**Product:** linear guide: a 1 m rail with two carriages that slide along it

**Who and why**
- For builders of small machine tools and automation, who need a table to move straight under load.
- Rails are used in parallel pairs, on beds that are machined but not scraped.

**Volume and maker**
- 50,000 sets a year.
- A machine-element maker with regular suppliers for forging, sintering, machining, presswork, castings, plastics, rubber, heat treatment, grinding and catalogue parts.

**Must fit**
- Bed: rail 20 wide, 17.5 high (±0.05), 1000 long, against a shoulder. M5 socket screws at 60 pitch, the first 20 from each end.
- Table: face 30 above the bed; carriage 44 wide and 4.6 clear of the bed; four M5 threads, 6 deep, on 32 across x 36 along. Side reference 12 outside the rail's side.
- Grease gun for cone-head fittings to DIN 71412.

**Loads and motion, per carriage**
- 16 kN down at standstill.
- 4 kN in service: down, up or sideways.
- 2,000 km of travel at 4 kN.
- Speed up to 2 m/s.
- No free play.
- Push to move: at most 15 N unloaded and 50 N under 4 kN.

**Size and mass**
- Carriage at most 90 mm long, not counting the grease fitting.
- Nothing above the table face.
- Set at most 3.1 kg.

**Environment and service**
- Chips, dust and coolant mist; 0 to 60 °C.
- Regreased without dismantling, usually from an end; some machines only give access from the side.
- A carriage can be taken off the rail and put back without losing parts.

# The design

**What the loads ask for**

Two figures rule out most layouts: 4 kN in any direction, and a push under 50 N at that load. A plain slide with a friction of 0.1 needs 400 N. Cam rollers would be light to push, but the carriage has only 12 mm beside the rail and 12.5 mm above it. That leaves room for a few small rollers, each with one contact. Many small balls share the load better, and travel along a 1 m rail means that they must recirculate.

**Four rows, and which way they lean**

One row in each flank of the rail would need balls that touch at four points to hold every direction. Such balls slip as they roll, which costs drag and wear. I use four rows, each touching at 45°. The upper two carry load, the lower two carry lift, and the two on one side carry side load. So 24 balls work in each direction.

The contact lines can meet inside the rail or spread outward. Spread outward, each row would act 9.3 mm from the centre in roll; meeting inside, it acts at 4.8 mm. I choose the second. It is softer in roll, but forgives small errors in a machined bed, and the spacing of a pair of rails takes the roll.

**Ball size against carriage length**

Twelve 4 mm balls fit along a 50.5 mm body. At 16 kN each carries 16,000 / (24 x 0.707) = 943 N; at 4 kN, 236 N. I estimate the ratings at 17.4 kN dynamic and 26 kN static, still to be tested. On a 50 km basis the life at 4 kN is (17.4/4)³ x 50 = 4,100 km.

With 3 mm balls, 16 to a row, the dynamic rating falls to about 12.6 kN and the life to 1,550 km, under target. Sixteen 4 mm balls would add 16 mm and take the carriage to 97 mm, over its limit.

**The rail's section**

The lower rows need an undercut, so the rail has a 13.2 mm waist between foot and head. The waist, bevels and grooves also take 48 mm² off a plain 20 x 17.5 bar, or 0.38 kg. Without that the set would weigh about 3.3 kg.

The rail is C45: a cold-drawn profile, sawn, drilled and counterbored, induction hardened, straightened and ground. One section all along suits this route. The groove radius is 2.08 mm, 0.52 of the ball's diameter. The ends are chamfered 0.5 mm and the counterbores 0.3 mm, so that seals climb on without being cut.

**Bringing the balls back inside 44 mm**

Each circuit is a loaded track, a 4.4 mm bore through the body and two half-turns of 3.6 mm radius. Its length is 2 x 50.5 + 2π x 3.6 = 123.6 mm. Thirty balls fill 120 mm, which leaves less than one ball of slack.

The turns tilt 10°, which spreads the two return bores of a side to 4.5 mm apart, face to face. Untilted they would be 2 mm apart, and the M2.5 end screw would not pass between them.

The body is 20MnCr5, sawn from a drawn U, milled, drilled, broached, case hardened at the raceways and ground. The raceways fall away 0.03 mm over the last 6 mm, so balls take up load gradually. Raised pads keep the ground area small.

**End caps that turn, scoop and feed grease**

Machining a closed turn into steel is impractical, so each end has a moulded acetal cap with two acetal return guides as the turns' inner walls. At 2 m/s the balls move at 1 m/s; a 0.26 g ball then presses on the turn with 0.00026 x 1² / 0.0036 = 0.07 N, which acetal carries easily. A lip of the cap reaches into the rail's groove and lifts each ball out.

The M6 x 0.75 grease port feeds a channel in the cap's inner face, then the hollow backs of the guides, then all four turns. One port takes an angled nipple, the other cap's port a plug. For greasing from the side, each side has a recess whose 0.9 mm floor can be pierced into the channel.

**Keeping balls in and chips out**

An acetal frame over the rail and an acetal angle in each waist leave slots of 3.6 mm, to keep a 4 mm ball in when the carriage is off the rail. They are 0.4 mm shorter than the space between the caps; from 20 to 60 °C they grow about 0.2 mm.

At each end a nitrile lip, moulded onto a 1 mm stamped steel plate, follows the rail's section from 4.7 mm above the bed upward. A TPU strip under each leg wipes the foot's flank. I estimate 3 N of lip pressure for each end seal and 1 N for each strip: 8 N in all, or 5 to 11 N of drag at a friction of 0.6 to 1.4.

**Removing play**

An adjusting screw would need a split body and could be set wrongly. Instead the grooves are gauged and balls chosen in micrometre grades for a light preload.

**Bought parts and assembly**

Balls, M2.5 x 16 screws, plugs, nipples, rail caps and cable ties are bought.

1. Put greased balls and two guides into a cap; screw cap and seal to the body.
2. From the open end, slide in the strips, the retainers and a dummy rail.
3. Feed balls into tracks and bores.
4. Close with the second cap, whose 3.5 mm pegs enter before the retainers' 2.5 mm tabs.
5. Fit plug and nipple, grease, and slide the carriage onto the rail.
6. Loop a nylon cable tie through the last hole at each end of the rail and round its side. The tie's head sits beside the rail, where it stops a carriage without striking the nipple.

The 17 acetal rail caps go loose in the box, because the builder's screws go in first. An M5 screw head leaves 3.5 mm of the counterbore free and a cap takes 2.5 mm; it is tapped in flush under a flat block. Caps and ties aren't drawn.

**Check against the brief**

- Bed and table faces: every drawn size agrees, such as 16 x 60 + 2 x 20 = 1,000 for the rail's holes and (44 - 20) / 2 = 12 to the side reference. The ±0.05 isn't shown; grinding trials must prove it.
- 16 kN at standstill: 26 kN estimated; to be tested.
- 4 kN down and up: met, at under a sixth of the estimated 26 kN. One M5 rail screw of class 12.9 at 9 N m clamps with about 9 / (0.2 x 0.005) = 9 kN, above the 8 kN of both carriages, so larger lifts are limited by the screws.
- 4 kN sideways: the balls carry it, but away from the shoulder it is missed when two carriages are close together. There the rail holds by friction, about 1.4 kN a screw, so three must share one carriage's load; to be tested. Three hold 4.2 kN, but the two carriages push with 8 kN, so the bed needs a strip that clamps the rail against its shoulder. Under the carriage it can be no higher than the rail's 4 mm foot; its screws and the room for them have to be worked out. Can the buyer fit one?
- 2,000 km: to be tested. The end balls carry less at light load, so expect less than 4,100 km.
- 2 m/s: to be tested.
- No play: set by ball grade; to be tested on each carriage.
- Push: 5 to 11 N of seal drag unloaded; about 27 N at 4 kN with a rolling friction of 0.004. Both to be tested.
- Length: met, 80.7 mm over the screw heads, of 90 allowed.
- Nothing above the table face: met; the caps end 0.8 mm below it.
- Mass: met, about 2.92 kg of 3.1: the rail 2.26, each carriage 0.33.
- 50,000 sets a year: not shown; 12 million balls must be graded and matched, and the capacity for that worked out.
- Machined beds: the errors in height and parallelism that a pair can take are still to be worked out.
- Chips and mist, 0 to 60 °C: to be tested. Chips would collect in open counterbores and pass under the lips, so each gets a press-in cap, flush with the rail's top.
- Greasing: from the end, the nipple's axis is 6 mm under the table face, so only a coupler up to 12 mm wide fits below an overhanging table; to be tested. From the side: missed. The recess still needs piercing and a fitting that suits its 3 mm depth; to be tested. Where only the side is open, a grease line must run from the end port to a cone-head nipple at the table's edge. Still to be worked out are an elbow under 12 mm wide with the present nipple's long thread, a tube that stands the gun's pressure, and the new nipple's seat on the table.
- Carriage off the rail: open; the 3.6 mm slots open to at most 3.8 mm with the retainers' play. Moulding tolerance and bending of the lower retainers must fit in the 0.2 mm left; to be worked out and tested.

Weak spots that stay open: static roll capacity is only about 24 x 1,530 N x 4.8 mm = 176 N m, so a single rail should not carry an overhung table. C45 reaches 58 HRC only with a hard quench, and the ratings depend on it, so quench trials must come before release. The bare rail rusts in coolant mist unless oiled; the buyer must agree to that, or it needs plating. There are no end stops in service, so the machine must limit travel, which the buyer has yet to confirm. The cable ties keep the carriages from dropping off when the rail is carried or tipped. On an upright rail the lower tie bears both carriages, 6.5 N; its hold in a jolt is to be tested. The ties are cut at the bed, and from then on the rail must stay level until the machine's own limits work.

The model below still lacks the grease line and the clamping strip. I won't release it without the line, nor until the buyer confirms that the bed can take the strip.

design.py (build123d, millimetres) builds the pieces and their assembly, and ends with product, the parts list, where each made piece names the folder of its shop programs. Its other words: bodies: what moves as one, the first standing still; joins: how the copies of a body hold; joints: a tree, each at 0 in the pose drawn; after: joints that move first; order: each copy with the way it comes from, and how far; show: about six seconds of the product at work; stands: false if it is held, hung or bolted down; mounted: what a wall, door or bench holds; comes_out: pulls right out; carries: the load of its use; yearly: how many are made in a year; spec: the ratings, loads, sizes and flows of such a product.

FILE: design.py
"""Size 20 profile rail guide with two square carriages. The rail runs along y; carriage pieces are drawn at their height over its foot."""
import math

from build123d import *


# Rail: standard faces "rail 20" and "rail 20 foot"
RAIL_L, RAIL_W, RAIL_H = 1000, 20, 17.5
RAIL_HOLES, RAIL_PITCH = 17, 60
BOLT_D, SINK_D, SINK_DEEP = 6, 9.5, 8.5  # for M5 socket screws
WAIST_W, FOOT_H, FOOT_CHAMFER = 13.2, 4, 0.7
END_CHAMFER, BREAK = 0.5, 0.3  # edges that hands, seals and balls pass
HEAD_Z, HEAD_CHAMFER = 14, 2.5  # middle of the head; the grooves lie in its four bevels

# Ball circuits
BALL_D, GROOVE_R, CONTACT = 4, 2.08, 45
ROW_X, ROW_Z = 10, 3.2  # loaded rows, from the middle of the rail's head
TURN_R, TURN_TILT, WAY_D = 3.6, 10, 4.4  # end turns; bore of the unloaded way
ROW_BALLS, ROW_PITCH, TURN_STEP = 12, 4.08, 68  # in a track or bore; each turn holds three, this many degrees apart: 30 a circuit
CROWN, CROWN_L = 0.03, 6  # the body's raceways fall away 1 in 200 toward both ends, so that the balls take up load gradually
EASE, EASE_L = 0.2, 1  # lead-in at their mouths, level with the return guides
GAP = 0.3  # between the rail and all that passes it

# Carriage body: standard faces "square block 20" and "square block 20 top"
BODY_L, BODY_W, TOP, BOTTOM = 50.5, 44, 30, 4.6
MOUNT_X, MOUNT_Y, MOUNT_D, MOUNT_DEEP = 32, 36, 5, 6
PAD_W, RECESS_W, RECESS_DEEP = 8, 8.4, 0.5
DATUM_H, SIDE_RELIEF, BODY_CHAMFER, ROOT_R = 7, 0.5, 1.2, 0.5
ROOF_Z, STEP_X, STEP_Z = 20.4, 14, 6.6  # room for the retainers and the bottom seals
SLOT_X, SLOT_H, SLOT_R = 15.2, 1, 0.3  # holds a bottom seal's tongue
SCREW_X, SCREW_D, SCREW_L, SCREW_DEEP = 18, 2.5, 16, 4.5  # thread and length
PEG_X, PEG_Z, PEG_D, PEG_L, PEG_DEEP = 18.5, 26.8, 3, 3.5, 4  # the pegs enter before the retainers' tabs
PEG_PLAY, PEG_FLATS = 0.15, 2.2  # one peg has flats, for the scatter of the moulded pitch
TAP_LEAD = 1.2  # a bottoming tap runs so far past the table screws' full thread
TAP_DRILL = {MOUNT_D: (4.2, 8.5), SCREW_D: (2.05, 6)}  # diameter and depth
DRILL_POINT = 140
RATED_N = 17750

# End cap and return guide
CAP_T, CAP_W, CAP_TOP, CAP_R = 9.5, 42.4, 29.2, 1.5
SIDE_Z, SIDE_H, SIDE_DEEP = 13.5, 10, 0.5  # shallow recess along each side of cap and seal
DRAFT = 0.6
FIT, END_PLAY, LEAD_IN = 0.1, 0.2, 0.3  # play of mouldings a side and lengthwise; chamfer of pegs and tabs
PORT_Z, PORT_D, PORT_PITCH, PORT_DEEP, PORT_BORE = 24, 6, 0.75, 7.5, 3  # M6 x 0.75, as deep as the cap allows
SIDE_PORT_D, SIDE_PORT_DEEP = 4, 3  # depth
WELL_X, WELL_D, WELL_DEEP = 16.3, 2, 6  # branch of the grease channel behind each side port
SCREW_HOLE, SPIGOT_R = 2.9, 2.6
CHANNEL_W, CHANNEL_DEEP = 1.6, 1
# Pockets behind the seal that keep the cap's walls even, depth and corners
CORING = [(7, [(5.6, 21.8), (14, 21.8), (14, 27.6), (5.6, 27.6)]),
          (2.5, [(9.5, 7.8), (19.2, 7.8), (19.2, 10.3), (15.2, 10.3), (15.2, 17.7), (19.2, 17.7), (19.2, 20.4),
                 (9.5, 20.4), (9.5, 18), (11.8, 16), (11.8, 12), (9.5, 10)])]
CORING_R = 0.8
GUIDE_R, GUIDE_L, KEY_H, KEY_T = 2.2, 13, 1.8, 1.2
HOLLOW_R, OIL_HOLE, OIL_GROOVE_W, OIL_GROOVE_DEEP = 0.75, 1.1, 1.3, 0.6

# Retainers and bottom seals
TAB_L = 2.5
UPPER_TAB_X, UPPER_TAB_W, UPPER_TAB_T = 5, 4, 1.5
LOWER_TAB_W, LOWER_TAB_T = 1.5, 1.1
WINDOW_W, WINDOW_L, WINDOW_PITCH, WINDOW_R = 11, 13, 15.5, 1.5
LOWER_W, LOWER_TOP = 3.2, 10.3  # with the body it leaves a slot of 3.6, so the balls stay in off the rail
SHELF_X, NECK_X = 12.1, 13  # between these the lower retainer's foot lies on the bottom seal
BLADE_ROOT, BLADE_TIP = 0.7, 0.45  # the bottom seal's lip, which the rail bends up with a little over 1 N in all

# End seal
SEAL_T, PLATE_T, PLATE_GAP = 3.5, 1, 1.6
LIP_PRESS, LIP_TIP, LIP_L, LIP_RELIEF = 0.2, 0.7, 1.5, 0.5  # the wiping lip bends, and bears on the rail with about 3 N in all
LIP_UNDER, LIP_OVER = 18, 25  # slant of its faces toward the rail and toward the plate
NOTCH_W, NOTCH_Z, NOTCH_R = 10, 20.6, 3  # round the port, open at the top
PIN_X, PIN_Z, PIN_D = 14, 19, 2  # holes that locate the plate in the mould

# Grease nipple (DIN 71412 B) and plug
NIPPLE_THREAD, NIPPLE_AF, NIPPLE_HEX, NIPPLE_ELBOW, NIPPLE_HEAD = 10.5, 9, 3, 4, 6.5
NIPPLE_LEAN, NIPPLE_OFF = 45, 0.5  # its taper thread seals before the hexagon seats, so it is set to point sideways, below the pads
PLUG_L = 10

CARRIAGE_Y = {"near": 133, "far": 262}

SIDES = (1, -1)
END = BODY_L / 2
CARRIAGE_L = BODY_L + 2 * (CAP_T + SEAL_T)
LEG_X = RAIL_W / 2 + GAP
GUIDE_X = ROW_X + TURN_R * math.cos(math.radians(TURN_TILT))
RISE = TURN_R * math.sin(math.radians(TURN_TILT))
SLOT_Z = STEP_Z - SLOT_H
CAP_TAPER = CAP_T * math.tan(math.radians(DRAFT))
BLADE_X = RAIL_W / 2 + FOOT_H - BOTTOM - LIP_PRESS * math.sqrt(2)  # the bottom seal's tip, on the flank of the rail's foot
FRONT = Plane.XZ  # sections are drawn here; they extrude toward -y


def corners(x, z):
    """Four places, symmetric about the middle of the rail's head."""
    return [(i * x, HEAD_Z + k * z) for i in SIDES for k in SIDES]


def grooves(way):
    """Groove centres of the rail (1) or the body (-1), set off so that the balls touch at the contact angle."""
    off = way * (GROOVE_R - BALL_D / 2)
    return corners(ROW_X + off * math.cos(math.radians(CONTACT)), ROW_Z + off * math.sin(math.radians(CONTACT)))


ROWS = corners(ROW_X, ROW_Z)
RETURNS = corners(2 * GUIDE_X - ROW_X, ROW_Z + 2 * RISE)
TURNS = [Pos(i * GUIDE_X, 0, HEAD_Z + k * (ROW_Z + RISE)) * Rot(0, -i * k * TURN_TILT, 0) for i in SIDES for k in SIDES]
SCREWS = [(i * SCREW_X, HEAD_Z) for i in SIDES]
PEGS = [(i * PEG_X, PEG_Z) for i in SIDES]
PINS = [(i * PIN_X, PIN_Z) for i in SIDES]
# Half the rail's outline, from the foot through the waist to the head
WAIST_DEEP, LAND = (RAIL_W - WAIST_W) / 2, RAIL_H - HEAD_CHAMFER - HEAD_Z
WAIST = [(RAIL_W / 2, FOOT_H), (WAIST_W / 2, FOOT_H + WAIST_DEEP), (WAIST_W / 2, HEAD_Z - LAND - WAIST_DEEP), (RAIL_W / 2, HEAD_Z - LAND)]
# Tabs that reach into the caps: x and z of the middle, width, height
UPPER_TAB = (UPPER_TAB_X, ROOF_Z - FIT - UPPER_TAB_T / 2, UPPER_TAB_W, UPPER_TAB_T)
LOWER_TAB = (LEG_X - FIT - LOWER_TAB_W / 2, STEP_Z + LOWER_TAB_T / 2, LOWER_TAB_W, LOWER_TAB_T)


def rail_section(play=0, grooved=True):
    w, c = RAIL_W / 2, FOOT_CHAMFER
    with BuildSketch() as section:
        Polygon((0, 0), (w - c, 0), (w, c), *WAIST, (w, HEAD_Z + LAND), (w - HEAD_CHAMFER, RAIL_H), (0, RAIL_H), align=None)
        mirror(about=Plane.YZ)
        if grooved:
            with Locations(grooves(1)):
                Circle(GROOVE_R, mode=Mode.SUBTRACT)
        if play:
            offset(amount=play, kind=Kind.INTERSECTION)
    return section.sketch


def flare(r, wider, long):
    """A lead-in at the mouth of a bore or groove that runs along -z."""
    with BuildPart() as cone:
        Cone(r - wider, r + wider, 2 * long, align=(Align.CENTER, Align.CENTER, Align.MAX))
    return cone.part


def both_ends(half_length):
    return [Rot(0, 0, turn) * FRONT.offset(half_length).location for turn in (0, 180)]


def waist_lead_in():
    """Chamfers both waists at an end of the rail, where the seals' lips climb on."""
    with BuildPart() as lead_in:
        with BuildSketch():
            Polygon(*WAIST, align=None)
            offset(amount=END_CHAMFER, kind=Kind.INTERSECTION)
        extrude(amount=2 * END_CHAMFER, dir=(0, 0, -1), taper=45)
        mirror(about=Plane.YZ)
    return lead_in.part


def make_rail():
    with BuildPart() as rail:
        Box(RAIL_W, RAIL_L, RAIL_H, align=(Align.CENTER, Align.CENTER, Align.MIN))
        chamfer(rail.edges().filter_by(Axis.Y, reverse=True), END_CHAMFER)
        with BuildSketch(FRONT):
            add(rail_section())
        extrude(amount=RAIL_L / 2, both=True, mode=Mode.INTERSECT)
        with Locations(both_ends(RAIL_L / 2)):
            add(waist_lead_in(), mode=Mode.SUBTRACT)
            with Locations(grooves(1)):
                add(flare(GROOVE_R, END_CHAMFER, END_CHAMFER), mode=Mode.SUBTRACT)
        with Locations((0, 0, RAIL_H)), GridLocations(0, RAIL_PITCH, 1, RAIL_HOLES):
            CounterBoreHole(BOLT_D / 2, SINK_D / 2, SINK_DEEP)
            add(flare(SINK_D / 2, BREAK, BREAK), mode=Mode.SUBTRACT)
    return rail.part


def body_section():
    hang, stand = (Align.CENTER, Align.MAX), (Align.CENTER, Align.MIN)
    with BuildSketch() as section:
        with Locations((0, TOP)):
            Rectangle(BODY_W, TOP - BOTTOM, align=hang)
        with Locations((0, TOP - DATUM_H)), GridLocations(BODY_W - 2 * SIDE_RELIEF + PAD_W, 0, 2, 1):  # reliefs under the datum bands
            RectangleRounded(PAD_W, TOP, ROOT_R, align=hang, mode=Mode.SUBTRACT)
        chamfer(section.vertices().group_by(Axis.Y)[0] + section.vertices().group_by(Axis.Y)[-1], BODY_CHAMFER)
        with Locations((0, TOP - RECESS_DEEP)), GridLocations(PAD_W + RECESS_W, 0, 2, 1):  # recesses between the pads
            RectangleRounded(RECESS_W, PAD_W, ROOT_R, align=stand, mode=Mode.SUBTRACT)
        RectangleRounded(2 * LEG_X, ROOF_Z, ROOT_R, align=stand, mode=Mode.SUBTRACT)
        Rectangle(2 * STEP_X, STEP_Z, align=stand, mode=Mode.SUBTRACT)
        with Locations((0, STEP_Z)):
            RectangleRounded(2 * SLOT_X, SLOT_H, SLOT_R, align=hang, mode=Mode.SUBTRACT)
        with Locations(grooves(-1)):
            Circle(GROOVE_R, mode=Mode.SUBTRACT)
    return section.sketch


def blind_hole(d, deep, drill=None, angle=DRILL_POINT):
    """A drilled hole along -z, with its point; a thread of size d if it has a tap drill."""
    core, core_deep = drill or (d, deep)
    point = core / 2 / math.tan(math.radians(angle / 2))
    with BuildPart() as hole:
        with BuildSketch(Plane.XZ):
            Polygon((0, 0), (0, -core_deep - point), (core / 2, -core_deep), (core / 2, 0), align=None)
            Rectangle(d / 2, deep, align=(Align.MIN, Align.MAX))
        revolve()
    return hole.part


def make_carriage_body():
    with BuildPart() as body:
        with BuildSketch(FRONT):
            add(body_section())
            with Locations(RETURNS):
                Circle(WAY_D / 2, mode=Mode.SUBTRACT)
        extrude(amount=END, both=True)
        with Locations((0, 0, TOP)), GridLocations(MOUNT_X, MOUNT_Y, 2, 2):
            add(blind_hole(MOUNT_D, MOUNT_DEEP + TAP_LEAD, TAP_DRILL[MOUNT_D], 180), mode=Mode.SUBTRACT)  # flat, over a return bore
        with Locations(both_ends(END)):
            with Locations(SCREWS):
                add(blind_hole(SCREW_D, SCREW_DEEP, TAP_DRILL[SCREW_D]), mode=Mode.SUBTRACT)
            with Locations(PEGS):
                add(blind_hole(PEG_D, PEG_DEEP), mode=Mode.SUBTRACT)
            with Locations(RETURNS):
                add(flare(WAY_D / 2, BREAK, BREAK), mode=Mode.SUBTRACT)
            with Locations(grooves(-1)):
                add(flare(GROOVE_R, CROWN, CROWN_L), mode=Mode.SUBTRACT)
                add(flare(GROOVE_R, EASE, EASE_L), mode=Mode.SUBTRACT)
    return body.part


def cap_outline():
    with BuildSketch() as outline:
        with Locations((0, (CAP_TOP + BOTTOM) / 2)):
            Rectangle(CAP_W, CAP_TOP - BOTTOM)
        with Locations((0, SIDE_Z)), PolarLocations(CAP_W / 2 - SIDE_DEEP / 2, 2):
            Trapezoid(SIDE_H, SIDE_DEEP, 20, rotation=90, mode=Mode.SUBTRACT)
        fillet(outline.vertices(), CAP_R)
    return outline.sketch


def seal_outline():
    with BuildSketch() as outline:
        add(cap_outline())
        offset(amount=-CAP_TAPER)
    return outline.sketch


def spigots():
    """Two spigots on the cap carry the load of the screws past the rubber."""
    with BuildSketch() as pads:
        with Locations((0, HEAD_Z)), PolarLocations(SCREW_X + SPIGOT_R, 2):
            SlotCenterToCenter(2 * SPIGOT_R, 2 * SPIGOT_R)
        add(seal_outline(), mode=Mode.INTERSECT)
    return pads.sketch


def cap_shell():
    """The cap as seen from the seal; its face against the body is y = 0."""
    outer, seat = FRONT.offset(CAP_T), FRONT.offset(CAP_T + SEAL_T - PLATE_T)
    with BuildPart() as shell:
        with BuildSketch(FRONT):
            add(cap_outline())
        extrude(amount=CAP_T, taper=DRAFT)
        with BuildSketch(outer):
            add(rail_section(GAP + CAP_TAPER))
        extrude(amount=-CAP_T, taper=DRAFT, mode=Mode.SUBTRACT)
        for deep, outline in CORING:
            with BuildSketch(outer) as core:
                Polygon(*outline, align=None)
                fillet(core.vertices(), CORING_R)
                mirror(about=Plane.YZ)
            extrude(amount=-deep, taper=DRAFT, mode=Mode.SUBTRACT)
            fillet(shell.edges(Select.LAST).group_by(Axis.Y)[-1], ROOT_R)
        with BuildSketch(outer):
            add(spigots())
        extrude(amount=SEAL_T - PLATE_T)
        with BuildSketch(seat), Locations(SCREWS):
            Circle(SCREW_HOLE / 2 + CAP_TAPER)
        extrude(amount=-CAP_T - SEAL_T, taper=DRAFT, mode=Mode.SUBTRACT)
        with Locations(outer), Locations((0, PORT_Z)):
            CounterBoreHole(PORT_BORE / 2, PORT_D / 2, PORT_DEEP)
    return shell.part


def side_ports():
    """Recesses in both sides of the cap. For a nipple there, the thin floor is pierced into the well behind it."""
    with BuildPart() as ports:
        with BuildSketch(Plane.YZ.offset(CAP_W / 2)), Locations((-CAP_T / 2, PORT_Z)):
            Circle(SIDE_PORT_D / 2)
        extrude(amount=-SIDE_PORT_DEEP, taper=DRAFT)
        mirror(about=Plane.YZ)
    return ports.part


def turn_pocket():
    """The room that the balls sweep round a turn, opened toward the body."""
    with BuildPart() as pocket:
        with BuildSketch(Plane.XZ):
            with BuildLine():
                Polyline((TURN_R, WAY_D / 2), (0, WAY_D / 2 + FIT), (0, -WAY_D / 2 - FIT), (TURN_R, -WAY_D / 2))
                ThreePointArc((TURN_R, -WAY_D / 2), (TURN_R + WAY_D / 2, 0), (TURN_R, WAY_D / 2))
            make_face()
        revolve()
    return pocket.part


def seal_back():
    """Section of a bottom seal without its lip: a shelf for the lower retainer, a neck, and the tongue."""
    with BuildSketch() as back:
        Polygon((SHELF_X, BOTTOM), (STEP_X, BOTTOM), (STEP_X, SLOT_Z + FIT), (SLOT_X, SLOT_Z + FIT), (SLOT_X, STEP_Z), (NECK_X, STEP_Z),
                (NECK_X, SLOT_Z), (SHELF_X, SLOT_Z), align=None)
        fillet(back.vertices().group_by(Axis.X)[-1], SLOT_R)
    return back.sketch


def make_end_cap():
    with BuildPart() as cap:
        add(cap_shell())
        add(side_ports(), mode=Mode.SUBTRACT)
        with Locations(TURNS):  # where a pocket runs out in the rail's groove it leaves the scoop lip
            add(turn_pocket(), mode=Mode.SUBTRACT)
        with Locations([(i * GUIDE_X, 0, HEAD_Z) for i in SIDES]):
            Cylinder(GUIDE_R + FIT, GUIDE_L + 2 * FIT, mode=Mode.SUBTRACT)
        with Locations((0, 0, HEAD_Z)):  # room for the guides' keys
            Box(2 * GUIDE_X, 2 * (KEY_T + FIT), 2 * ROW_Z, mode=Mode.SUBTRACT)
        with BuildSketch(FRONT):  # grease channel from the port to both guides and both wells
            with Locations((0, PORT_Z)):
                Rectangle(2 * WELL_X, CHANNEL_W)
            with Locations([(i * GUIDE_X, PORT_Z) for i in SIDES]):
                Rectangle(CHANNEL_W, PORT_Z - HEAD_Z - GUIDE_L / 2, align=(Align.CENTER, Align.MAX))
        extrude(amount=CHANNEL_DEEP, mode=Mode.SUBTRACT)
        with BuildSketch(FRONT), Locations([(i * WELL_X, PORT_Z) for i in SIDES]):
            Circle(WELL_D / 2)
        extrude(amount=WELL_DEEP, taper=DRAFT, mode=Mode.SUBTRACT)
        with BuildSketch(FRONT):
            for x, z, w, h in (UPPER_TAB, LOWER_TAB):
                with Locations((x, z), (-x, z)):
                    Rectangle(w + 2 * FIT, h + 2 * FIT)
        extrude(amount=TAB_L + END_PLAY, mode=Mode.SUBTRACT)
        with BuildSketch(FRONT):  # the body's steps and slots run on through the cap, and close on the bottom seals
            add(seal_back())
            mirror(about=Plane.YZ)
            Rectangle(2 * STEP_X, SLOT_Z, align=(Align.CENTER, Align.MIN))
            offset(amount=CAP_TAPER + FIT / 2, kind=Kind.INTERSECTION)
        extrude(amount=CAP_T, taper=DRAFT, mode=Mode.SUBTRACT)
        with BuildSketch(FRONT), Locations(PEGS):
            Circle((PEG_D - PEG_PLAY) / 2)
        extrude(amount=-PEG_L, taper=DRAFT)
        chamfer(cap.edges().group_by(Axis.Y)[-1], LEAD_IN)
        with Locations((PEG_X, 0, PEG_Z)), GridLocations(PEG_FLATS + PEG_D, 0, 2, 1):
            Box(PEG_D, PEG_L, PEG_D, align=(Align.CENTER, Align.MIN, Align.CENTER), mode=Mode.SUBTRACT)
    return cap.part


def make_return_guide():
    """Inner wall of two turns. Grease runs down its hollow back to a hole midway, and from there equally far to each turn.
    Its key points to the rail; the wrong way up it lands on the cap's face, and the cap won't close."""
    behind = (Align.CENTER, Align.MIN, Align.CENTER)
    with BuildPart() as guide:
        Cylinder(GUIDE_R, GUIDE_L)
        split(bisect_by=FRONT)
        Box(GUIDE_X - LEG_X, KEY_T, KEY_H, align=(Align.MAX, Align.MAX, Align.CENTER))
        for k in SIDES:
            with Locations(Pos(0, 0, k * (ROW_Z + RISE)) * Rot(0, -k * TURN_TILT, 0)):
                Torus(TURN_R, WAY_D / 2, mode=Mode.SUBTRACT)
        Cylinder(HOLLOW_R, GUIDE_L, mode=Mode.SUBTRACT)
        with Locations((0, -GUIDE_R, 0)):
            Box(OIL_GROOVE_W, OIL_GROOVE_DEEP, 2 * (ROW_Z + RISE), align=behind, mode=Mode.SUBTRACT)
        with Locations(FRONT):
            Hole(OIL_HOLE / 2)
    return guide.part


def end_tabs(tab, sides=(1,)):
    x, z, w, h = tab
    with BuildPart() as tabs:
        with Locations([(i * x, 0, z) for i in sides]):
            Box(w, BODY_L + 2 * TAB_L, h)
        chamfer(tabs.edges().filter_by(Axis.Y, reverse=True), LEAD_IN)
    return tabs.part


def make_upper_retainer():
    """A frame over the rail, whose hollow edges hold both upper rows."""
    with BuildPart() as frame:
        with BuildSketch(FRONT) as section:
            with Locations((0, RAIL_H + GAP)):
                Rectangle(2 * (LEG_X - FIT), ROOF_Z - FIT - RAIL_H - GAP, align=(Align.CENTER, Align.MIN))
            chamfer(section.vertices().group_by(Axis.Y)[-1], LEAD_IN)
            with Locations(ROWS):
                Circle(WAY_D / 2, mode=Mode.SUBTRACT)
        extrude(amount=END - END_PLAY, both=True)
        add(end_tabs(UPPER_TAB, SIDES))
        with BuildSketch(), GridLocations(0, WINDOW_PITCH, 1, 3):
            RectangleRounded(WINDOW_W, WINDOW_L, WINDOW_R)
        extrude(amount=ROOF_Z, mode=Mode.SUBTRACT)
    return frame.part


def make_lower_retainer():
    """An angle in the rail's waist, whose hollow edge holds a lower row. Its foot lies between the leg and the bottom seal."""
    with BuildPart() as strip:
        with BuildSketch(FRONT):
            with Locations((LEG_X - FIT - LOWER_W, SLOT_Z)):
                Rectangle(LOWER_W, LOWER_TOP - SLOT_Z, align=(Align.MIN, Align.MIN))
                Rectangle(NECK_X - LEG_X + LOWER_W, SLOT_H - FIT, align=(Align.MIN, Align.MIN))
            add(rail_section(GAP), mode=Mode.SUBTRACT)
            with Locations(ROWS):
                Circle(WAY_D / 2, mode=Mode.SUBTRACT)
        extrude(amount=END - END_PLAY, both=True)
        add(end_tabs(LOWER_TAB))
    return strip.part


def make_bottom_seal():
    """One section from end seal to end seal, held by its tongue in the leg and both caps. Its lip wipes the flank of the rail's foot."""
    with BuildPart() as seal:
        with BuildSketch(FRONT):
            Polygon((BLADE_X, BOTTOM), (SHELF_X, BOTTOM), (SHELF_X, BOTTOM + BLADE_ROOT), (BLADE_X, BOTTOM + BLADE_TIP), align=None)
            add(seal_back())
        extrude(amount=END + CAP_T, both=True)
    return seal.part


def seal_face():
    with BuildSketch() as face:
        add(seal_outline())
        with Locations((0, NOTCH_Z)):
            RectangleRounded(NOTCH_W, TOP, NOTCH_R, align=(Align.CENTER, Align.MIN), mode=Mode.SUBTRACT)
        fillet(face.vertices().group_by(Axis.Y)[-1].sort_by(Axis.X)[1:3], PLATE_T)
    return face.sketch


def plate_face():
    with BuildSketch() as face:
        add(seal_face())
        add(rail_section(PLATE_GAP, grooved=False), mode=Mode.SUBTRACT)
        fillet([v for v in face.vertices() if abs(v.X) < CAP_W / 3 and v.Y < NOTCH_Z - FIT], PLATE_T)
    return face.sketch


def plate_blank():
    with BuildPart() as blank:
        with BuildSketch(FRONT.offset(SEAL_T)):
            add(plate_face())
        extrude(amount=-PLATE_T)
    return blank.part


def make_seal_plate():
    with BuildPart() as plate:
        add(plate_blank())
        with Locations(FRONT.offset(SEAL_T)):
            with Locations(SCREWS):
                Hole(SCREW_HOLE / 2)
            with Locations(PINS):
                Hole(PIN_D / 2)
    return plate.part


def funnel(front, back, angle):
    """The rail's section, widening at an angle from one play at the seal's front to another further in."""
    with BuildPart() as cone:
        deep = (back - front) / math.tan(math.radians(angle))
        with BuildSketch(FRONT.offset(SEAL_T - deep)):
            add(rail_section(back))
        extrude(amount=deep, taper=angle)
    return cone.part


def lip_back():
    tip = LIP_TIP - LIP_PRESS
    return funnel(tip, tip + LIP_L * math.tan(math.radians(LIP_OVER)), LIP_OVER)


def lip_room():
    """Room round the rail behind the lip. A web shuts it below, in line with the bottom seals' lips."""
    with BuildPart() as room:
        add(funnel(-LIP_PRESS, LIP_RELIEF, LIP_UNDER))
        extrude(room.faces().sort_by(Axis.Y)[-1], amount=SEAL_T)
        with Locations((0, 0, BOTTOM)), GridLocations(2 * BLADE_X + RAIL_W, 0, 2, 1):
            Box(RAIL_W, 2 * SEAL_T, 2 * BLADE_ROOT, mode=Mode.SUBTRACT)
    return room.part


def make_end_seal():
    """Rubber on the back of its plate. A slanted lip follows the rail and stands free in the plate's opening; y = 0 lies on the cap."""
    with BuildPart() as seal:
        with BuildSketch(FRONT):
            add(seal_face())
        extrude(amount=SEAL_T - LIP_L)
        with BuildSketch(FRONT):
            add(plate_face())
        extrude(amount=SEAL_T - PLATE_T)
        add(lip_back())
        split(bisect_by=Plane.XY.offset(BOTTOM + CAP_TAPER))
        add(lip_room(), mode=Mode.SUBTRACT)
        with BuildSketch(FRONT):
            add(spigots())
        extrude(amount=SEAL_T, mode=Mode.SUBTRACT)
    return seal.part


def make_ball():
    with BuildPart() as ball:
        Sphere(BALL_D / 2)
    return ball.part


def make_end_screw():
    """ISO 7045 pan head."""
    with BuildPart() as screw:
        with BuildSketch(Plane.XZ):
            with BuildLine():
                Polyline((1.45, 2.1), (0, 2.1), (0, -SCREW_L), (SCREW_D / 2, -SCREW_L), (SCREW_D / 2, 0), (2.5, 0), (2.5, 0.9))
                RadiusArc((2.5, 0.9), (1.45, 2.1), -1.6)
            make_face()
        revolve()
        with Locations((0, 0, 2.1)):  # cross recess
            Box(2.6, 0.6, 2.4, mode=Mode.SUBTRACT)
            Box(0.6, 2.6, 2.4, mode=Mode.SUBTRACT)
    return screw.part


def make_port_plug():
    with BuildPart() as plug:
        Cylinder(PORT_D / 2, PLUG_L, align=(Align.CENTER, Align.CENTER, Align.MIN))
        chamfer(plug.edges().filter_by(GeomType.CIRCLE), 0.5)
        with BuildSketch(Plane.XY.offset(PLUG_L)):
            RegularPolygon(1.5, 6, major_radius=False)
        extrude(amount=-3, mode=Mode.SUBTRACT)
    return plug.part


def make_grease_nipple():
    head = Plane(Pos(0, 0, NIPPLE_ELBOW) * Rot(0, NIPPLE_LEAN, 0))
    with BuildPart() as nipple:
        with BuildSketch():
            RegularPolygon(NIPPLE_AF / 2, 6, major_radius=False)
        extrude(amount=NIPPLE_HEX)
        with BuildSketch(Plane.XY.offset(NIPPLE_ELBOW)):
            Circle(PORT_D / 2)
        extrude(amount=-NIPPLE_ELBOW - NIPPLE_THREAD)
        with Locations(head):
            Sphere(PORT_D / 2 + 0.2)
        with BuildSketch(Plane(head.origin, x_dir=head.x_dir, z_dir=(0, -1, 0))):
            Polygon((0, 0), (2.45, 0), (2.45, 4.8), (NIPPLE_HEAD / 2, 5.8), (NIPPLE_HEAD / 2, 6.9), (1.6, 9.5), (1, 9.5), (1, 9), (0, 9.3), align=None)
        revolve(axis=Axis(head.origin, head.z_dir))
        with Locations((0, 0, -NIPPLE_THREAD)):
            Cylinder(1.25, NIPPLE_THREAD + NIPPLE_ELBOW, align=(Align.CENTER, Align.CENTER, Align.MIN), mode=Mode.SUBTRACT)
    return nipple.part


CARRIAGES = [Pos(0, y, 0) for y in CARRIAGE_Y.values()]
HALVES = [carriage * Rot(0, 0, turn) for carriage in CARRIAGES for turn in (0, 180)]
CAPS = [half * Pos(0, -END, 0) for half in HALVES]
FACES = [cap * FRONT.offset(CAP_T + SEAL_T).location for cap in CAPS]

if __name__ == "__main__":
    rail, body, cap, guide = make_rail(), make_carriage_body(), make_end_cap(), make_return_guide()
    upper, lower, strip = make_upper_retainer(), make_lower_retainer(), make_bottom_seal()
    plate, seal, ball = make_seal_plate(), make_end_seal(), make_ball()
    screw, plug, nipple = make_end_screw(), make_port_plug(), make_grease_nipple()
    assembly = Compound(children=[
        Location() * rail,  # Rail-1
        *[at * body for at in CARRIAGES],  # Carriage body
        *[at * cap for at in CAPS],  # End cap
        *[at * Pos(i * GUIDE_X, 0, HEAD_Z) * Rot(0, 90 - 90 * i, 0) * guide for at in CAPS for i in SIDES],  # Return guide
        *[at * upper for at in CARRIAGES],  # Upper retainer
        *[at * lower for at in HALVES],  # Lower retainer
        *[at * strip for at in HALVES],  # Bottom seal
        *[at * Pos(0, -CAP_T, 0) * plate for at in CAPS],  # Seal plate
        *[at * Pos(0, -CAP_T, 0) * seal for at in CAPS],  # End seal
        *[at * Pos(x, z) * screw for at in FACES for x, z in SCREWS],  # End screw
        *[at * Pos(0, PORT_Z, -SEAL_T - PORT_DEEP) * plug for at in FACES[::2]],  # Port plug
        *[at * Pos(0, PORT_Z, NIPPLE_OFF) * Rot(0, 0, 180) * nipple for at in FACES[1::2]],  # Grease nipple
        *[at * turn * Rot(0, 0, n * TURN_STEP) * Pos(0, -TURN_R, 0) * ball for at in CAPS for turn in TURNS for n in (-1, 0, 1)],  # Ball
        *[at * Pos(x, (n - (ROW_BALLS - 1) / 2) * ROW_PITCH, z) * ball for at in CARRIAGES for x, z in ROWS + RETURNS for n in range(ROW_BALLS)],  # Ball
    ])


def copies(piece, each, n):
    """The n-th lot (from 0) of so many copies of a piece."""
    return [f"{piece}-{n * each + k + 1}" for k in range(each)]


TURN_BALLS, STRAIGHT_BALLS = 3 * len(TURNS), ROW_BALLS * len(ROWS + RETURNS)
FROM_FAR, FROM_NEAR = [0, 1, 0], [0, -1, 0]


def straight_balls(c):
    return [f"Ball-{len(CAPS) * TURN_BALLS + c * STRAIGHT_BALLS + k + 1}" for k in range(STRAIGHT_BALLS)]


def carriage_copies(c):
    lots = {"Carriage body": 1, "End cap": 2, "Return guide": 4, "Upper retainer": 1, "Lower retainer": 2, "Bottom seal": 2, "Seal plate": 2,
            "End seal": 2, "End screw": 4, "Port plug": 1, "Grease nipple": 1, "Ball": 2 * TURN_BALLS}
    return [name for piece, each in lots.items() for name in copies(piece, each, c)] + straight_balls(c)


def close_end(e, out):
    """Fills a cap's turns, and screws it on under its seal."""
    back = [-v for v in out]
    # Grease holds the loose balls meanwhile. The rubber is moulded onto its plate, not put on it
    return [{"group": f"cap {e + 1}", "steps": [{"put": copies("End cap", 1, e)},
                                                {"put": copies("Ball", TURN_BALLS, e)[1::3], "from": back, "travel": 12},
                                                {"put": copies("Ball", TURN_BALLS, e)[0::3] + copies("Ball", TURN_BALLS, e)[2::3], "from": back, "travel": 12},
                                                {"put": copies("Return guide", 2, e), "from": back, "travel": 12}]},
            {"put": [f"@cap {e + 1}"], "from": out, "travel": 15},
            {"group": f"seal {e + 1}", "steps": [{"put": copies("Seal plate", 1, e)}, {"put": copies("End seal", 1, e), "from": back, "travel": 10}]},
            {"put": [f"@seal {e + 1}"], "from": out, "travel": 10},
            {"put": copies("End screw", 2, e), "from": out, "travel": 20}]


def build_carriage(c, name):
    inner = [copies("Bottom seal", 2, c), copies("Lower retainer", 2, c), copies("Upper retainer", 1, c),
             *[straight_balls(c)[n::ROW_BALLS] for n in range(ROW_BALLS)]]
    return {"group": name, "steps": [{"put": copies("Carriage body", 1, c)}, *close_end(2 * c, FROM_NEAR),
                                     *[{"put": lot, "from": FROM_FAR, "travel": CARRIAGE_L} for lot in inner], *close_end(2 * c + 1, FROM_FAR),
                                     {"put": copies("Port plug", 1, c), "from": FROM_NEAR, "travel": 15},
                                     {"put": copies("Grease nipple", 1, c), "from": FROM_FAR, "travel": 15}]}


REACH = (RAIL_L - CARRIAGE_L) / 2  # of a carriage's middle, with all of it on the rail
CLOSEST = CARRIAGE_L + 13  # middle to middle, with a nipple between
NEAR, FAR = CARRIAGE_Y.values()

product = {
    "name": "Size 20 linear guide rail with two carriages",
    "yearly": 50000,
    "pieces": {
        "Rail": {"folder": "rail", "material": "steel C45", "finish": "ground steel"},
        "Carriage body": {"folder": "carriage_body", "material": "case-hardening steel 20MnCr5", "finish": "ground steel", "inside": "blackened steel"},
        "End cap": {"folder": "end_cap", "material": "acetal (POM)", "finish": "black plastic"},
        "Return guide": {"folder": "return_guide", "material": "acetal (POM)", "finish": "black plastic"},
        "Upper retainer": {"folder": "upper_retainer", "material": "acetal (POM)", "finish": "black plastic"},
        "Lower retainer": {"folder": "lower_retainer", "material": "acetal (POM)", "finish": "black plastic"},
        "Bottom seal": {"folder": "bottom_seal", "material": "TPU", "finish": "black rubber"},
        "Seal plate": {"folder": "seal_plate", "material": "steel DC01", "finish": "blackened steel"},
        "End seal": {"folder": "end_seal", "material": "rubber NBR", "finish": "black rubber"},
        # Balls are chosen by micrometre grades for a light preload; all are drawn at one size, just touching
        "Ball": {"bought": "BALL 4", "material": "bearing steel 100Cr6"},
        "End screw": {"bought": "ISO7045 M2.5x16", "finish": "blackened steel"},
        # The plug seals and locks on the floor of its port
        "Port plug": {"bought": "socket plug M6x0.75, 10 long", "material": "steel", "finish": "blackened steel", "grams": 1.5,
                      "threads": [{"male": True, "d": PORT_D, "pitch": PORT_PITCH, "from": [0, 0, 0], "to": [0, 0, PLUG_L]}]},
        "Grease nipple": {"bought": "angled grease nipple, 45 degrees, long taper thread M6x0.75", "material": "brass", "finish": "nickel", "grams": 6,
                          "threads": [{"male": True, "d": PORT_D, "pitch": PORT_PITCH, "from": [0, 0, -NIPPLE_THREAD], "to": [0, 0, 0]}]},
    },
    "bodies": {"rail": ["Rail-1"], "near carriage": carriage_copies(0), "far carriage": carriage_copies(1)},
    "joins": [[f"End seal-{e + 1}", f"Seal plate-{e + 1}", "overmould"] for e in range(len(CAPS))],
    # No stops: each range ends where the carriage is still whole on the rail, or a nipple nears the other carriage
    "joints": [
        {"name": "near", "type": "slide", "on": "rail", "moves": "near carriage", "at": [0, NEAR, HEAD_Z], "axis": [0, 1, 0],
         "range": [-REACH - NEAR, REACH - CLOSEST - NEAR], "after": {"far": REACH - FAR}, "comes_out": True},
        {"name": "far", "type": "slide", "on": "rail", "moves": "far carriage", "at": [0, FAR, HEAD_Z], "axis": [0, 1, 0],
         "range": [CLOSEST - REACH - FAR, REACH - FAR], "after": {"near": -REACH - NEAR}, "comes_out": True},
    ],
    "order": [{"put": ["Rail-1"]},
              build_carriage(0, "near carriage"), {"put": ["@near carriage"], "from": FROM_FAR, "travel": RAIL_L / 2 - NEAR + CARRIAGE_L},
              build_carriage(1, "far carriage"), {"put": ["@far carriage"], "from": FROM_FAR, "travel": RAIL_L / 2 - FAR + CARRIAGE_L}],
    "show": [{"move": {"near": -560, "far": -560}, "seconds": 2}, {"move": {"far": 180}, "seconds": 1.5},
             {"move": {"near": 180}, "seconds": 1.5}, {"move": {"near": 0, "far": 0}, "seconds": 1}],
    "stands": False, "mounted": ["Rail-1"],  # by the machine's own M5 screws
    "carries": [{"on": [f"Carriage body-{c}"], "newtons": RATED_N} for c in (1, 2)],
    "spec": {"size": [RAIL_L, BODY_W, None], "grams": 2810,
             "loads": [{"on": "Carriage body-1", "newtons": RATED_N, "way": way} for way in ([0, 0, 1], [1, 0, 0])],
             "flows": [{"of": "grease", "bar": 3, "in": [0, NEAR + END + CAP_T / 2, PORT_Z],
                        "out": [i * GUIDE_X, NEAR + END + GUIDE_R - OIL_GROOVE_DEEP / 2, HEAD_Z + k * ROW_Z]} for i in SIDES for k in SIDES],
             "mates": [["Rail-1", "rail 20"], ["Rail-1", "rail 20 foot"],
                       *[[f"Carriage body-{c}", face] for c in (1, 2) for face in ("square block 20", "square block 20 top")]]},
}
